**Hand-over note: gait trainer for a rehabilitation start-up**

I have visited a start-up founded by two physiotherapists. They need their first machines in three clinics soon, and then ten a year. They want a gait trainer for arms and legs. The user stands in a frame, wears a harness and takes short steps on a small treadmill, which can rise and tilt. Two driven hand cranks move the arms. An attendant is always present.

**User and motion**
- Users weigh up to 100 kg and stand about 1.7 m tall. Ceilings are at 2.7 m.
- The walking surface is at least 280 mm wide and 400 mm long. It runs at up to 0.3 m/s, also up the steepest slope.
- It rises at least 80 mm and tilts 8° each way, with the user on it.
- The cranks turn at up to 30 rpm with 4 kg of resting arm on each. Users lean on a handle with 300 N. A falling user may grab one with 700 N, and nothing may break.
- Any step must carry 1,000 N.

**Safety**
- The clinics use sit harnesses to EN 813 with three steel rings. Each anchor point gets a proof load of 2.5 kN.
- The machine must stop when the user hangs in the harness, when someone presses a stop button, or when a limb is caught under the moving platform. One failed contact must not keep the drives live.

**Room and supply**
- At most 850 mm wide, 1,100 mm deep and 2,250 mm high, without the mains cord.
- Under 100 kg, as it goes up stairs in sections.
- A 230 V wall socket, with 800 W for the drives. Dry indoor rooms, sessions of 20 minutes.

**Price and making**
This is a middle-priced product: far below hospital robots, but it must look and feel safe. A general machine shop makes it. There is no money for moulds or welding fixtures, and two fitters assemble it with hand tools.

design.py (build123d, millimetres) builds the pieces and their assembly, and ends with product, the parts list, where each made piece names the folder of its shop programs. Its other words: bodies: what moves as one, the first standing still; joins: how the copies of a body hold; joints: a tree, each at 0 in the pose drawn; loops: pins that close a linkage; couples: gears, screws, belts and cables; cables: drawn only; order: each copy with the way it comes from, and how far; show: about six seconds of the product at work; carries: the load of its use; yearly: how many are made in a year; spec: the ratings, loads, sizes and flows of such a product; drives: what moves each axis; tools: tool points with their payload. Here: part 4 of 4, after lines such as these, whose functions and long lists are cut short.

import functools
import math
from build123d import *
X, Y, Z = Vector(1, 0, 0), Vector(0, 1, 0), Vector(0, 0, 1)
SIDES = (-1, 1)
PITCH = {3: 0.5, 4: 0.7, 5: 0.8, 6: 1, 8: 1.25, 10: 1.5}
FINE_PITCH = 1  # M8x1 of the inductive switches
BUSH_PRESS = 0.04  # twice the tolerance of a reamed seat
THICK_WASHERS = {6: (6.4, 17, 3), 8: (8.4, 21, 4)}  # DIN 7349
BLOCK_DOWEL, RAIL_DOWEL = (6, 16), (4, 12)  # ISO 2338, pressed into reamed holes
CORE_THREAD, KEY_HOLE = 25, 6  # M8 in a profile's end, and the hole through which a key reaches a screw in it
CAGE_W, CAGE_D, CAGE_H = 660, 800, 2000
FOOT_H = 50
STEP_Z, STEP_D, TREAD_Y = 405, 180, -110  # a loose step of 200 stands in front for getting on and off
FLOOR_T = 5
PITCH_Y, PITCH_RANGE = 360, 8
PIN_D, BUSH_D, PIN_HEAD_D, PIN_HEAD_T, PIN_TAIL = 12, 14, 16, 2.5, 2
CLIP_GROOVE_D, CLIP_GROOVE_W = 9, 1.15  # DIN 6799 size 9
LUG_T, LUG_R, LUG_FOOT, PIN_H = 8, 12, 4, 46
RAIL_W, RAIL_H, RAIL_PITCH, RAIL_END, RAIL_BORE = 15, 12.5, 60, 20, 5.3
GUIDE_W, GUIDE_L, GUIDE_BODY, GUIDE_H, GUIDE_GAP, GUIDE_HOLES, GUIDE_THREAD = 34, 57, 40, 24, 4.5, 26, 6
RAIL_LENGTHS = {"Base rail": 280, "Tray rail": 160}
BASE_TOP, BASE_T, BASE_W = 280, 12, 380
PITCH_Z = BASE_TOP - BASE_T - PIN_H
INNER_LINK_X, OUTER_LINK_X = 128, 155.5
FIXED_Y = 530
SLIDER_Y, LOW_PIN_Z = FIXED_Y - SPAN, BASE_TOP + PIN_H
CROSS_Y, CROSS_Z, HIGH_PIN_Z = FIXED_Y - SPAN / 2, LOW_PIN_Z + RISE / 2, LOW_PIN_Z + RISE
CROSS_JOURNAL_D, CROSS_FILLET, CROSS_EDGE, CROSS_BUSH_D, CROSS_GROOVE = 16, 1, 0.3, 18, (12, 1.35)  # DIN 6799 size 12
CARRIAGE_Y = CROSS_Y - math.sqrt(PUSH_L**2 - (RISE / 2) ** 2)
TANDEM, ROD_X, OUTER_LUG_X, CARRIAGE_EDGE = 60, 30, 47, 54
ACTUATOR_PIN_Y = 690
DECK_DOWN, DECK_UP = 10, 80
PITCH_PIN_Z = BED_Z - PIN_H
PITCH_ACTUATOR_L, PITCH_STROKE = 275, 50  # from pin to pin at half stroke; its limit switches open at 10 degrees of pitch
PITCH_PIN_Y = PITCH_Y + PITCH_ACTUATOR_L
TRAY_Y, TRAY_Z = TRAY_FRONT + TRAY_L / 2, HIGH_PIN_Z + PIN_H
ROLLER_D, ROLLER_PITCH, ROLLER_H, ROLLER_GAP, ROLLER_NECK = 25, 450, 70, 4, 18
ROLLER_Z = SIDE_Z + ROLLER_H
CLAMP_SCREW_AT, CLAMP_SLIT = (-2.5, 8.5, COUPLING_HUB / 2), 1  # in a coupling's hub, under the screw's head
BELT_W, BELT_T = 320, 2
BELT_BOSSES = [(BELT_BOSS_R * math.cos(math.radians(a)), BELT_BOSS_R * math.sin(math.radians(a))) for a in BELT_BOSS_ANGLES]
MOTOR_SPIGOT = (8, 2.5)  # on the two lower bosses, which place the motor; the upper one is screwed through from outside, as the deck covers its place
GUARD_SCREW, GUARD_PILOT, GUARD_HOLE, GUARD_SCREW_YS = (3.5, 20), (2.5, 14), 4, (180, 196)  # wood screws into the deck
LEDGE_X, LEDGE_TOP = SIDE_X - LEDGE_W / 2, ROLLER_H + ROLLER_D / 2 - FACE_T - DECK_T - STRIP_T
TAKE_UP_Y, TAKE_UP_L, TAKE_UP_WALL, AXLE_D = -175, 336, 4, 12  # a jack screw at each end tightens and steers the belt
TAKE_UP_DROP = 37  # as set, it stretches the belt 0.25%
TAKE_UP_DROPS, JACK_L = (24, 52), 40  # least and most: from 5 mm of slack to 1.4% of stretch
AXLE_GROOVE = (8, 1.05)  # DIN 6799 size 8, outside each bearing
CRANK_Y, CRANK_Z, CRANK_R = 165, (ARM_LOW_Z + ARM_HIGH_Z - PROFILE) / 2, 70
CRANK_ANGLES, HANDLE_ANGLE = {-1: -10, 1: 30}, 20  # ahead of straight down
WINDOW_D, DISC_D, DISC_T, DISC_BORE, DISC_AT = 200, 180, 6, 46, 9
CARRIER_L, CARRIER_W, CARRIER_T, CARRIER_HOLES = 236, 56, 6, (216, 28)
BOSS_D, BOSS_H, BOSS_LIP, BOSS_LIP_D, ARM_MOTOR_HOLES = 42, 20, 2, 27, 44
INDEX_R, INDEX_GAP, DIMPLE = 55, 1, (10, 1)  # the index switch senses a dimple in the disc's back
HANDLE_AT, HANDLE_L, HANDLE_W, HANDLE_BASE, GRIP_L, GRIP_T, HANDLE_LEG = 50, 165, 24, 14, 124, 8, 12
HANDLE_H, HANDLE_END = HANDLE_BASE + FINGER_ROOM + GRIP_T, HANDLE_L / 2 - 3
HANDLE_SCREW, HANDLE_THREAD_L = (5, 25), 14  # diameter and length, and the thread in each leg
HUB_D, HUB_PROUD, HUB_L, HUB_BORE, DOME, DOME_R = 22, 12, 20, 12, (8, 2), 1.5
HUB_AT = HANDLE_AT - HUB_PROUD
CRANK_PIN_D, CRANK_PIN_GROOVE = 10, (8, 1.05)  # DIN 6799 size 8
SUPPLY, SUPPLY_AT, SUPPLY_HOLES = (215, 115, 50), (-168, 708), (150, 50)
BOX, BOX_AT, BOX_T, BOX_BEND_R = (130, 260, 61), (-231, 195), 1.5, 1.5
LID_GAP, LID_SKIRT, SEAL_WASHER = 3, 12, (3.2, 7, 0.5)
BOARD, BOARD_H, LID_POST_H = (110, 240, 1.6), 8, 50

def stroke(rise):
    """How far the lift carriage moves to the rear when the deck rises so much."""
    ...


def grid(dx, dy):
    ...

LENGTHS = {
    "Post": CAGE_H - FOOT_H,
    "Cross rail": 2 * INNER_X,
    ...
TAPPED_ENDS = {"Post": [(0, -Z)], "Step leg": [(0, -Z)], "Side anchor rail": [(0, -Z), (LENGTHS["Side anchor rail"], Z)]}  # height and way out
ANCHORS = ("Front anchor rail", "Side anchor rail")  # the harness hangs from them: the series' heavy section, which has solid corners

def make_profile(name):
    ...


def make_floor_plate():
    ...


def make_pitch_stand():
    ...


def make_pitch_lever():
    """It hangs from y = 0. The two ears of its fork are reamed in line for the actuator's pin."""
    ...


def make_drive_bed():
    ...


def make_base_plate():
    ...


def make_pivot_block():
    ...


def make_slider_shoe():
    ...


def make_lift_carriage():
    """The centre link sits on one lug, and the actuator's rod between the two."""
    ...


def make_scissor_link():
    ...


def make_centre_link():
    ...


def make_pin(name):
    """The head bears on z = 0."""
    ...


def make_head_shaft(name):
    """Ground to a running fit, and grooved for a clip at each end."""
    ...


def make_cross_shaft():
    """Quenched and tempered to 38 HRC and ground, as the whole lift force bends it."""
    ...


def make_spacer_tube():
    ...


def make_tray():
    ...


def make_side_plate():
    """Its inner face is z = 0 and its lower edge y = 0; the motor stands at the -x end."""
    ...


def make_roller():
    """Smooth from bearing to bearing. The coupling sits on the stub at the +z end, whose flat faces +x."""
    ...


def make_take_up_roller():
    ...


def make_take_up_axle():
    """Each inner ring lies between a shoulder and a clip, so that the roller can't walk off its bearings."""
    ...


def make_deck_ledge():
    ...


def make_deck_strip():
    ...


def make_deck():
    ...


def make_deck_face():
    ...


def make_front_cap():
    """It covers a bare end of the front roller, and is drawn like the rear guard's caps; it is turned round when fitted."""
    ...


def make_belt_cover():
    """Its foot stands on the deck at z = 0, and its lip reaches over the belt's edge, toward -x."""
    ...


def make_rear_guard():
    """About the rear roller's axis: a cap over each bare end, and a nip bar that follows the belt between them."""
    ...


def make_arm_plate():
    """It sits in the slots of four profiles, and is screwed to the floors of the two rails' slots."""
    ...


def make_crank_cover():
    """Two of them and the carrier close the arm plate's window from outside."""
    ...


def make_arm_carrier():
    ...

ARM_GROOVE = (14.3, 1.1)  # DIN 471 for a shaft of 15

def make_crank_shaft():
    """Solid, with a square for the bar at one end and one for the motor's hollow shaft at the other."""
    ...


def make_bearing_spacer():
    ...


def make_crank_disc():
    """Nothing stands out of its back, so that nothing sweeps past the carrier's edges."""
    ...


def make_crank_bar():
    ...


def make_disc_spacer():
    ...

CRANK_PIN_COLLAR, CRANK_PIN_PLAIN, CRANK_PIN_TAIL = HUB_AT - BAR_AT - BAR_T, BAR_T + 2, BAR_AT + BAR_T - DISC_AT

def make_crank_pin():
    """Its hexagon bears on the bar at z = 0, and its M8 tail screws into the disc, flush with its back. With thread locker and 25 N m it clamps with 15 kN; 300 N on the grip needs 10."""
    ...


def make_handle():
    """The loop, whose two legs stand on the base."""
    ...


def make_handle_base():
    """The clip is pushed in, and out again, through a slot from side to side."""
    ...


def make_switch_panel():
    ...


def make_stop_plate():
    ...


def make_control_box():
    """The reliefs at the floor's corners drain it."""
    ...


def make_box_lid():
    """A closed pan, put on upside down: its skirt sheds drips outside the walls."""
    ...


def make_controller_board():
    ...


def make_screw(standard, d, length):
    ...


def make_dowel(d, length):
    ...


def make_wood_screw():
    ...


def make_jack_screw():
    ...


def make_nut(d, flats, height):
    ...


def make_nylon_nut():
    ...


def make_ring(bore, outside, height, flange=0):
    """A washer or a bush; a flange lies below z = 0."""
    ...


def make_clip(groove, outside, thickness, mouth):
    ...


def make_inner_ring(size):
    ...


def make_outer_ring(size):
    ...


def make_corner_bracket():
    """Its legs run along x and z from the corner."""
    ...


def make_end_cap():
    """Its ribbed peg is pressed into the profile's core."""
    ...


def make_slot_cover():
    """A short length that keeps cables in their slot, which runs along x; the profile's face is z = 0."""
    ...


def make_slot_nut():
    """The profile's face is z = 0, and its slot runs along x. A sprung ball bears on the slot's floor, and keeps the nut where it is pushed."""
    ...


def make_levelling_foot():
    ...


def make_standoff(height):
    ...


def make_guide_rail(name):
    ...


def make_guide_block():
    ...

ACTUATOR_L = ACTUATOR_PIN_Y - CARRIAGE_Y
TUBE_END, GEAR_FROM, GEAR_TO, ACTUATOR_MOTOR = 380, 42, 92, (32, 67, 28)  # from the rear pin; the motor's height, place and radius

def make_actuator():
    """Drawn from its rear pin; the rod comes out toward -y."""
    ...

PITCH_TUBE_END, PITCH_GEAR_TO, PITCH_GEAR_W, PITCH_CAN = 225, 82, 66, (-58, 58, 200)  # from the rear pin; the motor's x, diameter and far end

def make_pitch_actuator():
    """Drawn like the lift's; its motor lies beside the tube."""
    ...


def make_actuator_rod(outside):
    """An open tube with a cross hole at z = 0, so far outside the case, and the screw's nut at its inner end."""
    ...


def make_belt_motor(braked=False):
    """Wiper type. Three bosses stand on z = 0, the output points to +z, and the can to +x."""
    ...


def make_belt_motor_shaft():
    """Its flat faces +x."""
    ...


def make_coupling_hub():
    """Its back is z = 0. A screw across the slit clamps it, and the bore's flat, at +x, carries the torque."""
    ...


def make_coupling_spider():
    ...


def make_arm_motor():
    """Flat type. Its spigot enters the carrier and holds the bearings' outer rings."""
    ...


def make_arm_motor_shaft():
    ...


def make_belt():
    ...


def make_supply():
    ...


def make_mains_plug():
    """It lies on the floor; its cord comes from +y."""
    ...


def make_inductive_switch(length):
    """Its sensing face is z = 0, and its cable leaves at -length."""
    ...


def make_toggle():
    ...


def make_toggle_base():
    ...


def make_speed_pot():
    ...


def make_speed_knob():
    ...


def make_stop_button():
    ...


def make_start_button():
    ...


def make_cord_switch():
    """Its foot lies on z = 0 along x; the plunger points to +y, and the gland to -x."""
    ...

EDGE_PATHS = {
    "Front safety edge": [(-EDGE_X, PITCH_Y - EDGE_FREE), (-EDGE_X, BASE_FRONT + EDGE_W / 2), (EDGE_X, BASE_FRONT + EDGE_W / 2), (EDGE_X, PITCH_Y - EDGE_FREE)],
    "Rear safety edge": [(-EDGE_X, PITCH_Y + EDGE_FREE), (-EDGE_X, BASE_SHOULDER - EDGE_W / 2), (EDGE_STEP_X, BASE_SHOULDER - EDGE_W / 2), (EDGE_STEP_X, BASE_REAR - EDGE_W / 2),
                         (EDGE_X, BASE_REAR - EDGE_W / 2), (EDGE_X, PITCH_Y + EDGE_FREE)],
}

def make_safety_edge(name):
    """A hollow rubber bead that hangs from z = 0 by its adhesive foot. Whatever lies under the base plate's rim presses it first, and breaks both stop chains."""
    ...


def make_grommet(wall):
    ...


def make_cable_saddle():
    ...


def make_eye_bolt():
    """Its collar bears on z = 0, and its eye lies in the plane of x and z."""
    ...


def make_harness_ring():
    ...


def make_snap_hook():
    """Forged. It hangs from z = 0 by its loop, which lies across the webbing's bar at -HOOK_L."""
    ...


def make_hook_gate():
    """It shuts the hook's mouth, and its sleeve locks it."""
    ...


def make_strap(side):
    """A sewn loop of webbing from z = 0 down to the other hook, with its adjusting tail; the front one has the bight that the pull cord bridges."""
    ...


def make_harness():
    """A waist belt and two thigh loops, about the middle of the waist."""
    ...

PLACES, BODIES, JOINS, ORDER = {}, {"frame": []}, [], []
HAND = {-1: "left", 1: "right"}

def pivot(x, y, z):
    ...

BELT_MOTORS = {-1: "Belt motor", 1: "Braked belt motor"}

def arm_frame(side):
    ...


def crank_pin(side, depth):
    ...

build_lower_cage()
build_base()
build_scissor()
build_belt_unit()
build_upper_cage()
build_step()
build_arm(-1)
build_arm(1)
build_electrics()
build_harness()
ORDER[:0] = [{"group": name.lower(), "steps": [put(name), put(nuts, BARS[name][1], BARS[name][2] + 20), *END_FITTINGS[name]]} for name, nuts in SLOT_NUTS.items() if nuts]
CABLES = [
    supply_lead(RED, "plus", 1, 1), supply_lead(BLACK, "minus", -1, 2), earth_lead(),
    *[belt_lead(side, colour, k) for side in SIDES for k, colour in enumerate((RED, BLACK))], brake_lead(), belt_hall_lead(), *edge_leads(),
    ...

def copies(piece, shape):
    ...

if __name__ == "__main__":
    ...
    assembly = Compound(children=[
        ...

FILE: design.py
        *copies("Bearer", make_profile("Bearer")),  # Bearer
        *copies("Front upright", make_profile("Front upright")),  # Front upright
        *copies("Rear upright", make_profile("Rear upright")),  # Rear upright
        *copies("Knee rail", make_profile("Knee rail")),  # Knee rail
        *copies("Short rail", make_profile("Short rail")),  # Short rail
        *copies("Arm upright", make_profile("Arm upright")),  # Arm upright
        *copies("Arm rail", make_profile("Arm rail")),  # Arm rail
        *copies("Step side", make_profile("Step side")),  # Step side
        *copies("Step front", make_profile("Step front")),  # Step front
        *copies("Step leg", make_profile("Step leg")),  # Step leg
        *copies("Floor plate", make_floor_plate()),  # Floor plate
        *copies("Pitch stand", make_pitch_stand()),  # Pitch stand
        *copies("Pitch lever", make_pitch_lever()),  # Pitch lever
        *copies("Drive bed", make_drive_bed()),  # Drive bed
        *copies("Base plate", make_base_plate()),  # Base plate
        *copies("Pivot block", make_pivot_block()),  # Pivot block
        *copies("Slider shoe", make_slider_shoe()),  # Slider shoe
        *copies("Lift carriage", make_lift_carriage()),  # Lift carriage
        *copies("Scissor link", make_scissor_link()),  # Scissor link
        *copies("Centre link", make_centre_link()),  # Centre link
        *copies("Clevis pin", make_pin("Clevis pin")),  # Clevis pin
        *copies("Carriage pin", make_pin("Carriage pin")),  # Carriage pin
        *copies("Front head shaft", make_head_shaft("Front head shaft")),  # Front head shaft
        *copies("Rear head shaft", make_head_shaft("Rear head shaft")),  # Rear head shaft
        *copies("Cross shaft", make_cross_shaft()),  # Cross shaft
        *copies("Spacer tube", make_spacer_tube()),  # Spacer tube
        *copies("Tray", make_tray()),  # Tray
        *copies("Side plate", make_side_plate()),  # Side plate
        *copies("Roller", make_roller()),  # Roller
        *copies("Take-up roller", make_take_up_roller()),  # Take-up roller
        *copies("Take-up axle", make_take_up_axle()),  # Take-up axle
        *copies("Deck ledge", make_deck_ledge()),  # Deck ledge
        *copies("Deck strip", make_deck_strip()),  # Deck strip
        *copies("Deck", make_deck()),  # Deck
        *copies("Deck face", make_deck_face()),  # Deck face
        *copies("Rear guard", make_rear_guard()),  # Rear guard
        *copies("Front cap", make_front_cap()),  # Front cap
        *copies("Belt cover", make_belt_cover()),  # Belt cover
        *copies("Crank cover", make_crank_cover()),  # Crank cover
        *copies("Arm plate", make_arm_plate()),  # Arm plate
        *copies("Arm carrier", make_arm_carrier()),  # Arm carrier
        *copies("Crank shaft", make_crank_shaft()),  # Crank shaft
        *copies("Crank disc", make_crank_disc()),  # Crank disc
        *copies("Crank bar", make_crank_bar()),  # Crank bar
        *copies("Disc spacer", make_disc_spacer()),  # Disc spacer
        *copies("Bearing spacer", make_bearing_spacer()),  # Bearing spacer
        *copies("Crank pin", make_crank_pin()),  # Crank pin
        *copies("Handle", make_handle()),  # Handle
        *copies("Handle base", make_handle_base()),  # Handle base
        *copies("Switch panel", make_switch_panel()),  # Switch panel
        *copies("Stop plate", make_stop_plate()),  # Stop plate
        *copies("Control box", make_control_box()),  # Control box
        *copies("Box lid", make_box_lid()),  # Box lid
        *copies("Controller board", make_controller_board()),  # Controller board
        *copies("Corner bracket", make_corner_bracket()),  # Corner bracket
        *copies("End cap", make_end_cap()),  # End cap
        *copies("Slot cover", make_slot_cover()),  # Slot cover
        *copies("Slot nut", make_slot_nut()),  # Slot nut
        *copies("Bracket screw", make_screw("ISO7380", 6, 12)),  # Bracket screw
        *copies("Levelling foot", make_levelling_foot()),  # Levelling foot
        *copies("Screw M3x8", make_screw("ISO4762", 3, 8)),  # Screw M3x8
        *copies("Screw M4x10", make_screw("ISO4762", 4, 10)),  # Screw M4x10
        *copies("Screw M4x12", make_screw("ISO4762", 4, 12)),  # Screw M4x12
        *copies("Screw M4x16", make_screw("ISO4762", 4, 16)),  # Screw M4x16
        *copies("Screw M4x20", make_screw("ISO4762", 4, 20)),  # Screw M4x20
        *copies("Screw M5x12", make_screw("ISO4762", 5, 12)),  # Screw M5x12
        *copies("Screw M5x20", make_screw("ISO4762", 5, 20)),  # Screw M5x20
        *copies("Screw M6x20", make_screw("ISO4762", 6, 20)),  # Screw M6x20
        *copies("Screw M6x22", make_screw("ISO4762", 6, 22)),  # Screw M6x22
        *copies("Screw M6x25", make_screw("ISO4762", 6, 25)),  # Screw M6x25
        *copies("Screw M6x40", make_screw("ISO4762", 6, 40)),  # Screw M6x40
        *copies("Screw M6x60", make_screw("ISO4762", 6, 60)),  # Screw M6x60
        *copies("Button screw M3x6", make_screw("ISO7380", 3, 6)),  # Button screw M3x6
        *copies("Button screw M4x8", make_screw("ISO7380", 4, 8)),  # Button screw M4x8
        *copies("Button screw M4x10", make_screw("ISO7380", 4, 10)),  # Button screw M4x10
        *copies("Button screw M6x10", make_screw("ISO7380", 6, 10)),  # Button screw M6x10
        *copies("Button screw M6x16", make_screw("ISO7380", 6, 16)),  # Button screw M6x16
        *copies("Button screw M6x25", make_screw("ISO7380", 6, 25)),  # Button screw M6x25
        *copies("Button screw M8x20", make_screw("ISO7380", 8, 20)),  # Button screw M8x20
        *copies("Sunk screw M5x30", make_screw("ISO10642", 5, 30)),  # Sunk screw M5x30
        *copies("Sunk screw M6x25", make_screw("ISO10642", 6, 25)),  # Sunk screw M6x25
        *copies("Set screw M4x6", make_screw("ISO4026", 4, 6)),  # Set screw M4x6
        *copies("Set screw M5x6", make_screw("ISO4026", 5, 6)),  # Set screw M5x6
        *copies("Dowel 4x12", make_dowel(*RAIL_DOWEL)),  # Dowel 4x12
        *copies("Dowel 6x16", make_dowel(*BLOCK_DOWEL)),  # Dowel 6x16
        *copies("Jack screw", make_jack_screw()),  # Jack screw
        *copies("Handle screw", make_screw("ISO7380", *HANDLE_SCREW)),  # Handle screw
        *copies("Guard screw", make_wood_screw()),  # Guard screw
        *copies("Nylon nut M8", make_nylon_nut()),  # Nylon nut M8
        *copies("Nut M8", make_nut(8, 13, 6.8)),  # Nut M8
        *copies("Switch nut", make_nut(8, 13, 4)),  # Switch nut
        *copies("Toggle nut", make_nut(12, 14, 2.5)),  # Toggle nut
        *copies("Pot nut", make_nut(7, 10, 2)),  # Pot nut
        *copies("Stop button nut", make_nut(22, 26, 5)),  # Stop button nut
        *copies("Thick washer M6", make_ring(*THICK_WASHERS[6])),  # Thick washer M6
        *copies("Thick washer M8", make_ring(*THICK_WASHERS[8])),  # Thick washer M8
        *copies("Toothed washer", make_ring(4.3, 8, 0.5)),  # Toothed washer
        *copies("Sealing washer", make_ring(*SEAL_WASHER)),  # Sealing washer
        *copies("Earth tag", make_ring(4.3, 9, 0.8)),  # Earth tag
        *copies("Pin clip", make_clip(CLIP_GROOVE_D, 18.5, 1.1, 7.6)),  # Pin clip
        *copies("Cross clip", make_clip(CROSS_GROOVE[0], 23, 1.3, 10.2)),  # Cross clip
        *copies("Handle clip", make_clip(CRANK_PIN_GROOVE[0], 16, 1, 6.6)),  # Handle clip
        *copies("Axle clip", make_clip(AXLE_GROOVE[0], 16, 1, 6.6)),  # Axle clip
        *copies("Circlip", make_clip(ARM_GROOVE[0], 19, 1, 2)),  # Circlip
        *copies("Lug bush", make_ring(PIN_D + 0.03, BUSH_D + BUSH_PRESS, LUG_T)),  # Lug bush
        *copies("Flanged bush", make_ring(CROSS_JOURNAL_D + 0.03, CROSS_BUSH_D + BUSH_PRESS, 12, flange=24)),  # Flanged bush
        *copies("Handle bush", make_ring(CRANK_PIN_D + 0.03, HUB_BORE + BUSH_PRESS, HUB_L)),  # Handle bush
        *copies("Roller bearing outer ring", make_outer_ring("6902")),  # Roller bearing outer ring
        *copies("Roller bearing inner ring", make_inner_ring("6902")),  # Roller bearing inner ring
        *copies("Crank bearing outer ring", make_outer_ring("6202")),  # Crank bearing outer ring
        *copies("Crank bearing inner ring", make_inner_ring("6202")),  # Crank bearing inner ring
        *copies("Take-up bearing outer ring", make_outer_ring("6800")),  # Take-up bearing outer ring
        *copies("Take-up bearing inner ring", make_inner_ring("6800")),  # Take-up bearing inner ring
        *copies("Base rail", make_guide_rail("Base rail")),  # Base rail
        *copies("Tray rail", make_guide_rail("Tray rail")),  # Tray rail
        *copies("Guide block", make_guide_block()),  # Guide block
        *copies("Pitch actuator", make_pitch_actuator()),  # Pitch actuator
        *copies("Pitch actuator rod", make_actuator_rod(PITCH_ACTUATOR_L - PITCH_TUBE_END)),  # Pitch actuator rod
        *copies("Actuator", make_actuator()),  # Actuator
        *copies("Actuator rod", make_actuator_rod(ACTUATOR_L - TUBE_END)),  # Actuator rod
        *copies("Belt motor", make_belt_motor()),  # Belt motor
        *copies("Belt motor shaft", make_belt_motor_shaft()),  # Belt motor shaft
        *copies("Braked belt motor", make_belt_motor(braked=True)),  # Braked belt motor
        *copies("Braked belt motor shaft", make_belt_motor_shaft()),  # Braked belt motor shaft
        *copies("Coupling hub", make_coupling_hub()),  # Coupling hub
        *copies("Coupling spider", make_coupling_spider()),  # Coupling spider
        *copies("Belt", make_belt()),  # Belt
        *copies("Arm motor", make_arm_motor()),  # Arm motor
        *copies("Arm motor shaft", make_arm_motor_shaft()),  # Arm motor shaft
        *copies("Inductive switch", make_inductive_switch(30)),  # Inductive switch
        *copies("Toggle switch", make_toggle()),  # Toggle switch
        *copies("Toggle base", make_toggle_base()),  # Toggle base
        *copies("Speed pot", make_speed_pot()),  # Speed pot
        *copies("Speed knob", make_speed_knob()),  # Speed knob
        *copies("Stop button", make_stop_button()),  # Stop button
        *copies("Start button", make_start_button()),  # Start button
        *copies("Cord switch", make_cord_switch()),  # Cord switch
        *copies("Front safety edge", make_safety_edge("Front safety edge")),  # Front safety edge
        *copies("Rear safety edge", make_safety_edge("Rear safety edge")),  # Rear safety edge

        *copies("Power supply", make_supply()),  # Power supply
        *copies("Mains plug", make_mains_plug()),  # Mains plug
        *copies("Cable saddle", make_cable_saddle()),  # Cable saddle
        *copies("Grommet", make_grommet(BOX_T)),  # Grommet
        *copies("Floor grommet", make_grommet(FLOOR_T)),  # Floor grommet
        *copies("Board standoff", make_standoff(BOARD_H)),  # Board standoff
        *copies("Lid standoff", make_standoff(LID_POST_H)),  # Lid standoff
        *copies("Eye bolt", make_eye_bolt()),  # Eye bolt
        *copies("Snap hook", make_snap_hook()),  # Snap hook
        *copies("Hook gate", make_hook_gate()),  # Hook gate
        *copies("Front strap", make_strap(0)),  # Front strap
        *copies("Side strap", make_strap(1)),  # Side strap
        *copies("Harness", make_harness()),  # Harness
        *copies("Harness ring", make_harness_ring()),  # Harness ring
    ])


MADE = {  # material and finish
    **{name: ("aluminium 6061-T6" if name in ANCHORS else "aluminium 6063-T6", "aluminium") for name in LENGTHS},
    "Floor plate": ("aluminium 5052-H32", "#8c8d88 anodised aluminium"),
    "Pitch stand": ("aluminium 6061-T6", "aluminium"),
    "Pitch lever": ("aluminium 6061-T6", "aluminium"),
    "Drive bed": ("aluminium 6061-T6", "aluminium"),
    "Base plate": ("aluminium 6061-T6", "#66655e anodised aluminium"),
    "Pivot block": ("aluminium 6061-T6", "aluminium"),
    "Slider shoe": ("aluminium 6061-T6", "aluminium"),
    "Lift carriage": ("aluminium 6061-T6", "aluminium"),
    "Scissor link": ("aluminium 6061-T6", "#8c8d88 anodised aluminium"),
    "Centre link": ("aluminium 6061-T6", "#8c8d88 anodised aluminium"),
    "Clevis pin": ("steel C45", "zinc steel"),
    "Carriage pin": ("alloy steel 42CrMo4", "zinc steel"),
    "Front head shaft": ("steel C45", "blackened steel"),
    "Rear head shaft": ("steel C45", "blackened steel"),
    "Cross shaft": ("alloy steel 42CrMo4", "blackened steel"),
    "Spacer tube": ("mild steel S235", "blackened steel"),
    "Tray": ("aluminium 6061-T6", "#8c8d88 anodised aluminium"),
    "Side plate": ("aluminium 6061-T6", "#8c8d88 anodised aluminium"),
    "Roller": ("steel C45", "zinc steel"),
    "Take-up roller": ("aluminium 6061-T6", "aluminium"),
    "Take-up axle": ("steel C45", "zinc steel"),
    "Deck ledge": ("aluminium 6061-T6", "aluminium"),
    "Deck strip": ("rubber NR", "black rubber"),
    "Deck": ("plywood", "#2b2622 paint"),
    "Deck face": ("phenolic laminate", "#2b2622 plastic"),
    "Arm plate": ("aluminium 6061-T6", "#b4b0a6 anodised aluminium"),
    "Arm carrier": ("aluminium 6061-T6", "aluminium"),
    "Crank shaft": ("alloy steel 42CrMo4", "zinc steel"),
    "Crank disc": ("stainless steel 304", "stainless steel"),
    "Crank bar": ("stainless steel 304", "stainless steel"),
    "Disc spacer": ("aluminium 6061-T6", "aluminium"),
    "Bearing spacer": ("aluminium 6061-T6", "aluminium"),
    "Crank pin": ("alloy steel 42CrMo4", "zinc steel"),
    "Handle": ("aluminium 6061-T6", "#18181a anodised aluminium"),
    "Handle base": ("aluminium 6061-T6", "#18181a anodised aluminium"),
    "Switch panel": ("aluminium 5052-H32", "aluminium"),
    "Control box": ("aluminium 5052-H32", "aluminium"),
    "Box lid": ("aluminium 5052-H32", "aluminium"),
    "Controller board": ("FR4", "green plastic"),
    "Rear guard": ("PA12", "black plastic"),
    "Front cap": ("PA12", "black plastic"),
    "Belt cover": ("aluminium 6061-T6", "#8c8d88 anodised aluminium"),
    "Crank cover": ("aluminium 5052-H32", "aluminium"),
    "Stop plate": ("aluminium 5052-H32", "aluminium"),
}
STANDARDS = {"Screw": "ISO4762", "Button screw": "ISO7380", "Sunk screw": "ISO10642", "Set screw": "ISO4026", "Nut": "ISO4032", "Nylon nut": "ISO7040"}


def thread(male, d, start, end, pitch=None):
    return {"male": male, "d": d, "pitch": pitch or PITCH[d], "from": list(start), "to": list(end)}


def tapped_holes(d, spots, top, depth):
    return [thread(False, d, (x, y, top), (x, y, top - depth)) for x, y in spots]


def bought(name, finish, material, grams=None, threads=None, **more):
    return {"bought": name, "finish": finish, "material": material, **({"grams": grams} if grams else {}), **({"threads": threads} if threads else {}), **more}


def thin_nut(name, d, pitch, height, finish="zinc steel", material="steel"):
    return bought(name, finish, material, threads=[thread(False, d, (0, 0, 0), (0, 0, height), pitch)])


ACTUATOR = "linear actuator 24 V 4 A, 6000 N push and pull, 5 mm/s, self-locking, with limit switches and Hall sensor, built to order with stroke 52 and 482 from pin to pin"
PITCH_ACTUATOR = "linear actuator 24 V 4 A, 6000 N push and pull, 5 mm/s, self-locking, with limit switches and Hall sensor, stroke 50, 250 from pin to pin"
BELT_MOTOR = "worm gear motor 24 V 90 W, 13:1, 220 rpm, 2.7 N m, brushed, with interference suppression"
BRAKED_MOTOR = f"{BELT_MOTOR}, with Hall sensor and spring-applied brake of 0.5 N m, 24 V 0.25 A"
COUPLING = "jaw coupling 25 x 30, clamping hubs with D-bores 10 x 9, spider 92 Shore A, 5 N m and 10 at the peak, for 1 degree and 0.14 mm out of line"
ARM_MOTOR = "flat worm gear motor 24 V 60 W, spur stage 4:1 and worm 50:1, 30 rpm, 5 N m at 2.5 A, self-locking to 30 N m, hollow shaft 10 square, with Hall encoder and with a slip clutch in the worm wheel, set to 27 N m"
TOGGLE = "toggle switch, two-pole, (on)-off-(on), M12 bush"
LANYARD = "adjustable webbing lanyard 45 mm with two sewn-in forged swivel hooks and locking gates, and a tear-web absorber that pays out 200 mm at 2 kN, working load 2.5 kN, breaking load 10 kN"  # let out for 40 mm of sag over the lowest deck
HARNESS = "sit harness EN 813, 15 kN, with three steel rings"
BELT_MOTOR_THREADS = tapped_holes(6, BELT_BOSSES[1:], MOTOR_SPIGOT[1], MOTOR_SPIGOT[1] + 14)
BOUGHT = {
    **{name: {"bought": f"{STANDARDS[kind]} M{size}"} for name in PLACES for kind, _, size in [name.rpartition(" M")] if kind in STANDARDS},
    "Bracket screw": {"bought": "ISO7380 M6x12"},
    "Jack screw": {"bought": f"ISO4017 M5x{JACK_L}"},  # with a nylon patch, which keeps its setting
    "Handle screw": {"bought": "ISO7380 M{}x{}".format(*HANDLE_SCREW)},  # with thread locker, at 5 N m
    "Guard screw": {"bought": "WOOD {}x{}".format(*GUARD_SCREW)},
    "Sealing washer": {"bought": "NYLON M3"},
    "Switch nut": {"bought": "ISO4035 M8x1"},
    **{f"Dowel {d}x{length}": {"bought": f"ISO2338 {d}x{length}"} for d, length in (RAIL_DOWEL, BLOCK_DOWEL)},
    "Pin clip": {"bought": "DIN6799 9"},
    "Cross clip": {"bought": "DIN6799 12"},
    "Handle clip": {"bought": "DIN6799 8"},
    "Axle clip": {"bought": "DIN6799 8"},
    **{f"{name} {ring} ring": {"bought": f"BEARING {size}"} for name, size in (("Roller bearing", 6902), ("Crank bearing", 6202), ("Take-up bearing", 6800)) for ring in ("outer", "inner")},
    "Corner bracket": bought("corner bracket for 30 series profile, die-cast, with locating nibs", "aluminium", "aluminium A380", 25),
    "End cap": bought("end cap 30 x 30", "black plastic", "PA6"),
    "Slot cover": bought("cover strip for slot 8, cut to 40", "grey plastic", "PP"),
    "Slot nut": bought("slot nut M6 with spring ball, slot 8", "zinc steel", "steel", 9, [thread(False, 6, (0, 0, -0.6), (0, 0, -7))]),
    "Levelling foot": bought("levelling foot M8, 40 mm rubber pad", "black rubber", "steel", 55, [thread(True, 8, (0, 0, 22), (0, 0, FOOT_H + CORE_THREAD - 5))]),
    "Circlip": bought("circlip DIN 471, 15 x 1", "blackened steel", "spring steel", flexible=True),
    "Lug bush": bought("wrapped bronze bush 12 x 14 x 8", "bronze", "bronze"),
    "Flanged bush": bought("wrapped bronze bush 16 x 18 x 12, flanged", "bronze", "bronze"),
    "Handle bush": bought("wrapped bronze bush 10 x 12 x 20", "bronze", "bronze"),  # shut in between the pin's collar and its clip
    **{name: bought(f"profile guide rail EGR15, {length} long", "blackened steel", "steel", round(1.25 * length)) for name, length in RAIL_LENGTHS.items()},
    "Guide block": bought("guide block EGH15CA with wipers", "blackened steel", "steel", 150, tapped_holes(4, grid(GUIDE_HOLES, GUIDE_HOLES), GUIDE_H, GUIDE_THREAD)),
    "Pitch actuator": bought(PITCH_ACTUATOR, "black plastic", "aluminium", 1700),
    "Pitch actuator rod": bought(PITCH_ACTUATOR, "aluminium", "aluminium", 120),
    "Actuator": bought(ACTUATOR, "black plastic", "aluminium", 1900),
    "Actuator rod": bought(ACTUATOR, "aluminium", "aluminium", 200),
    "Belt motor": bought(BELT_MOTOR, "#9a9a94 cast aluminium", "aluminium", 1750, BELT_MOTOR_THREADS),
    "Belt motor shaft": bought(BELT_MOTOR, "steel", "steel"),
    "Braked belt motor": bought(BRAKED_MOTOR, "#9a9a94 cast aluminium", "aluminium", 2050, BELT_MOTOR_THREADS),
    "Braked belt motor shaft": bought(BRAKED_MOTOR, "steel", "steel"),
    "Coupling hub": bought(COUPLING, "aluminium", "aluminium", threads=[thread(False, 3, *[(x, *CLAMP_SCREW_AT[1:]) for x in (CLAMP_SLIT / 2, 7.5)])]),
    "Coupling spider": bought(COUPLING, "dark grey rubber", "TPU"),
    "Belt": bought("endless treadmill belt, PVC on polyester, 990 x 320 x 2, its back soaked in silicone oil", "black rubber", "rubber", 760),
    "Arm motor": bought(ARM_MOTOR, "zinc steel", "steel", 850, tapped_holes(4, grid(ARM_MOTOR_HOLES, ARM_MOTOR_HOLES), 0, 8)),
    "Arm motor shaft": bought(ARM_MOTOR, "steel", "steel"),
    **{f"Thick washer M{d}": bought(f"thick washer DIN 7349 M{d}", "zinc steel", "steel") for d in THICK_WASHERS},
    "Toothed washer": bought("toothed lock washer DIN 6798 A4.3", "zinc steel", "spring steel"),
    "Mains plug": bought("mains plug 10 A with earth, on a three-core cord to IEC C13", "black plastic", "PVC", 35),
    "Inductive switch": bought("inductive switch M8x1 x 30, 2 mm, 24 V, NPN open collector, normally closed", "chrome", "brass", 12, [thread(True, 8, (0, 0, 0), (0, 0, -30), FINE_PITCH)]),
    "Toggle switch": bought(TOGGLE, "black plastic", "bakelite", 22, [thread(True, 12, (0, 0, 0), (0, 0, 11), 0.75)]),
    "Toggle base": bought(TOGGLE, "#8a5a26 plastic", "bakelite", 12),
    "Toggle nut": thin_nut("panel nut M12x0.75", 12, 0.75, 2.5),
    "Speed pot": bought("potentiometer 10k, M7 bush", "zinc steel", "steel", 7, [thread(True, 7, (0, 0, 0), (0, 0, 7), 0.75)]),
    "Pot nut": thin_nut("panel nut M7x0.75", 7, 0.75, 2),
    "Speed knob": bought("push-on knob 20 mm, for a knurled shaft of 6", "black plastic", "ABS"),
    "Stop button": bought("emergency stop button 22 mm, latching, two break contacts, 24 V 3 A", "#c0281e plastic", "PC", 35, [thread(True, 22, (0, 0, 0), (0, 0, -16), 1)]),
    "Stop button nut": thin_nut("panel nut M22x1", 22, 1, 5, "black plastic", "PA6"),
    "Start button": bought("push button, momentary, make contact, 24 V 2 A, M12 bush", "chrome", "brass", 8, [thread(True, 12, (0, 0, 0), (0, 0, -12), 0.75)]),
    "Cord switch": bought("pull-cord stop switch, latching, two break contacts, 24 V 3 A, trips at 50 N and 5 mm, travel 25 mm, with red cord", "dark grey plastic", "PA6", 70),
    **{name: bought(f"pressure-sensitive safety edge 12 x 18, EPDM, self-adhesive, made to order as the {name.split()[0].lower()} half of a frame, two break contact chains, 24 V 1 A, trips at 50 N and 3 mm and gives 8 mm more",
                    "black rubber", "rubber EPDM", grams) for name, grams in zip(EDGE_PATHS, (110, 140))},
    "Power supply": bought("enclosed switching supply 24 V 33 A 800 W, with fan and with switched, fused and earthed IEC C14 inlet", "aluminium", "aluminium", 1150, tapped_holes(4, grid(*SUPPLY_HOLES), 6, 6)),
    "Earth tag": bought("ring terminal M4", "brass", "brass"),
    "Cable saddle": bought("flat cable clamp, nylon, for a bundle 88 x 6", "black plastic", "PA6"),
    "Grommet": bought("rubber grommet 25 x 20, groove 1.5", "black rubber", "rubber"),
    "Floor grommet": bought("rubber grommet 25 x 20, groove 5", "black rubber", "rubber"),
    **{name: bought(f"hexagon standoff M3 x {height}, male and female", "brass", "brass", threads=[thread(True, 3, (0, 0, 0), (0, 0, -6)), thread(False, 3, (0, 0, height), (0, 0, height - 6))])
       for name, height in (("Board standoff", BOARD_H), ("Lid standoff", LID_POST_H))},
    "Eye bolt": bought("eye bolt M8 x 45, grade 8, 0.3 t in any direction", "zinc steel", "alloy steel 42CrMo4", threads=[thread(True, 8, (0, 0, -12), (0, 0, -45))]),
    "Snap hook": bought(LANYARD, "chrome", "alloy steel 42CrMo4"),
    "Hook gate": bought(LANYARD, "chrome", "alloy steel 42CrMo4"),
    "Front strap": bought(LANYARD, "#1b2c55 fabric", "fabric", 110),
    "Side strap": bought(LANYARD, "#1b2c55 fabric", "fabric", 55),
    "Harness": bought(HARNESS, "black fabric", "fabric", 420),
    "Harness ring": bought(HARNESS, "chrome", "steel"),
}


THREADS = {  # of made pieces, where a nut locks the screw or another made piece takes it
    "Arm carrier": [thread(False, 8, (-INDEX_R, 0, 0), (-INDEX_R, 0, -CARRIER_T), FINE_PITCH)],
    **{name: [thread(False, 8, Z * z, Z * z - out * CORE_THREAD) for z, out in ends] for name, ends in TAPPED_ENDS.items()},
    "Crank disc": [thread(False, 8, (CRANK_R, 0, 0), (CRANK_R, 0, DISC_T))],
    "Crank pin": [thread(True, 8, (0, 0, -CRANK_PIN_PLAIN), (0, 0, -CRANK_PIN_TAIL))],
    "Take-up axle": [thread(False, 5, (-5, 0, side * LEDGE_X), (5, 0, side * LEDGE_X)) for side in SIDES],
}


def joint(name, kind, on, moves, spot, axis, travel=None, **more):
    return {"name": name, "type": kind, "on": on, "moves": moves, "at": list(spot), "axis": list(axis), **({"range": list(travel)} if travel else {}), **more}


def loop(one, other, spot):
    return {"between": [one, other], "at": list(spot), "axis": list(X)}


LIFT_RANGE = (round(stroke(-DECK_DOWN), 1), round(stroke(DECK_UP), 1))
JOINTS = [
    joint("pitch", "hinge", "frame", "base", pivot(0, PITCH_Y, PITCH_Z), X, (-PITCH_RANGE, PITCH_RANGE)),
    joint("pitch mount", "hinge", "frame", "pitch actuator", pivot(0, PITCH_PIN_Y, PITCH_PIN_Z), X),
    joint("pitch stroke", "slide", "pitch actuator", "pitch rod", pivot(0, PITCH_PIN_Y - PITCH_TUBE_END, PITCH_PIN_Z), Y),
    joint("actuator mount", "hinge", "base", "actuator", pivot(ROD_X, ACTUATOR_PIN_Y, LOW_PIN_Z), X),
    joint("lift", "slide", "actuator", "actuator rod", pivot(ROD_X, ACTUATOR_PIN_Y - TUBE_END, LOW_PIN_Z), Y, LIFT_RANGE),
    joint("lift slide", "slide", "base", "lift carriage", pivot(0, CARRIAGE_Y, BASE_TOP + RAIL_H / 2), Y),
    joint("scissor foot", "hinge", "base", "outer links", pivot(0, FIXED_Y, LOW_PIN_Z), X),
    joint("cross outer", "hinge", "outer links", "centre link", pivot(0, CROSS_Y, CROSS_Z), X),
    joint("cross inner", "hinge", "centre link", "inner links", pivot(0, CROSS_Y, CROSS_Z), X),
    joint("scissor head", "hinge", "inner links", "deck", pivot(0, FIXED_Y, HIGH_PIN_Z), X),
    *[joint(f"{HAND[side]} foot", "slide", "base", f"{HAND[side]} foot", pivot(side * INNER_LINK_X, SLIDER_Y, BASE_TOP + RAIL_H / 2), Y) for side in SIDES],
    *[joint(f"{HAND[side]} head", "slide", "deck", f"{HAND[side]} head", pivot(side * OUTER_LINK_X, SLIDER_Y, TRAY_Z - RAIL_H / 2), Y) for side in SIDES],
    joint("belt", "hinge", "deck", "front roller", pivot(0, TRAY_Y - ROLLER_PITCH / 2, ROLLER_Z), -X),
    joint("rear roller", "hinge", "deck", "rear roller", pivot(0, TRAY_Y + ROLLER_PITCH / 2, ROLLER_Z), -X),
    joint("take-up roller", "hinge", "deck", "take-up roller", pivot(0, TRAY_Y + TAKE_UP_Y, ROLLER_Z - TAKE_UP_DROP), -X),
    *[joint(f"{HAND[side]} arm", "hinge", "frame", f"{HAND[side]} crank", arm_frame(side).position, X) for side in SIDES],
    *[joint(f"{HAND[side]} handle", "hinge", f"{HAND[side]} crank", f"{HAND[side]} handle", crank_pin(side, HUB_AT + HUB_L / 2), X, holds_by="hand") for side in SIDES],
]
LOOPS = [
    loop("pitch rod", "base", pivot(0, PITCH_Y, PITCH_PIN_Z)),
    loop("actuator rod", "lift carriage", pivot(ROD_X, CARRIAGE_Y, LOW_PIN_Z)),
    loop("centre link", "lift carriage", pivot(0, CARRIAGE_Y, LOW_PIN_Z)),
    *[loop("inner links", f"{HAND[side]} foot", pivot(side * INNER_LINK_X, SLIDER_Y, LOW_PIN_Z)) for side in SIDES],
    *[loop("outer links", f"{HAND[side]} head", pivot(side * OUTER_LINK_X, SLIDER_Y, HIGH_PIN_Z)) for side in SIDES],
]


def walking(turns, lift, pitch, seconds):
    """The belt runs, and the arms turn half a turn apart with their handles upright."""
    arms = {-1: 360 * turns + CRANK_ANGLES[-1], 1: 360 * turns + 180 + CRANK_ANGLES[1]}
    move = {"belt": 1440 * turns + 720, "lift": lift, "pitch": pitch}
    for side, angle in arms.items():
        move |= {f"{HAND[side]} arm": angle, f"{HAND[side]} handle": -angle}
    return {"move": move, "seconds": seconds, "steady": True}


product = {
    "name": "Upper and lower limb gait trainer",
    "yearly": 10,
    "pieces": {**{name: {"folder": name.lower().replace(" ", "_").replace("-", "_"), "material": material, "finish": finish, **({"threads": THREADS[name]} if name in THREADS else {})}
                  for name, (material, finish) in MADE.items()}, **BOUGHT},
    "bodies": BODIES,
    "joins": JOINS,
    "joints": JOINTS,
    "loops": LOOPS,
    "couples": [
        {"follows": "rear roller", "drive": "belt", "between": ["Roller-2", "Roller-1"], "belt": "Belt-1"},
        {"follows": "take-up roller", "drive": "belt", "between": ["Take-up roller-1", "Roller-1"], "belt": "Belt-1"},
    ],
    "drives": [
        {"joint": "pitch", "by": ["Pitch actuator-1", "Pitch actuator rod-1"], "rated": 850, "peak": 850, "speed": 2},  # 6000 N on a lever of 143
        {"joint": "lift", "by": ["Actuator-1", "Actuator rod-1"], "rated": 6000, "peak": 6000, "speed": 5},
        *[{"joint": name, "by": [f"{motor}-1", f"{motor} shaft-1"], "rated": 2.7, "peak": 5, "speed": 1320, "brake": side > 0}  # together 400 N at 0.31 m/s; 100 kg drags 330 N up the steepest slope
          for name, (side, motor) in zip(("belt", "rear roller"), BELT_MOTORS.items())],
        *[{"joint": f"{HAND[side]} arm", "by": [f"Arm motor-{n}", f"Arm motor shaft-{n}"], "rated": 5, "peak": 5.8, "speed": 180} for n, side in enumerate(SIDES, 1)],  # 16 W of the 60 taken in
    ],
    "tools": [{"on": "Deck-1", "at": list(pivot(0, TRAY_Y, ROLLER_Z + ROLLER_D / 2 + BELT_T)), "payload_kg": 100},
              *[{"on": f"Handle-{n}", "at": list(crank_pin(side, HANDLE_AT + HANDLE_H)), "payload_kg": 4} for n, side in enumerate(SIDES, 1)]],
    "cables": CABLES,
    "order": ORDER,
    "show": [walking(0, 20, 0, 1.2), walking(1, LIFT_RANGE[1], -PITCH_RANGE, 2), walking(2, 20, PITCH_RANGE, 2), walking(3, 0, 0, 1.6)],
    "carries": [{"on": ["Deck-1"], "newtons": 1000}],
    "spec": {
        "size": [CAGE_D + STEP_D, None, CAGE_H], "grams": 80000, "volts": 230, "watts": 800,
        "loads": [{"on": name, "newtons": newtons, "way": [0, 0, -1]} for name, newtons in (*[(f"Eye bolt-{n}", 2500) for n in (3, 4, 5)], ("Step front-1", 1000), ("Handle-1", 300), ("Handle-2", 300))],  # an eye's proof load is 1.25 times what its absorber passes
    },
}
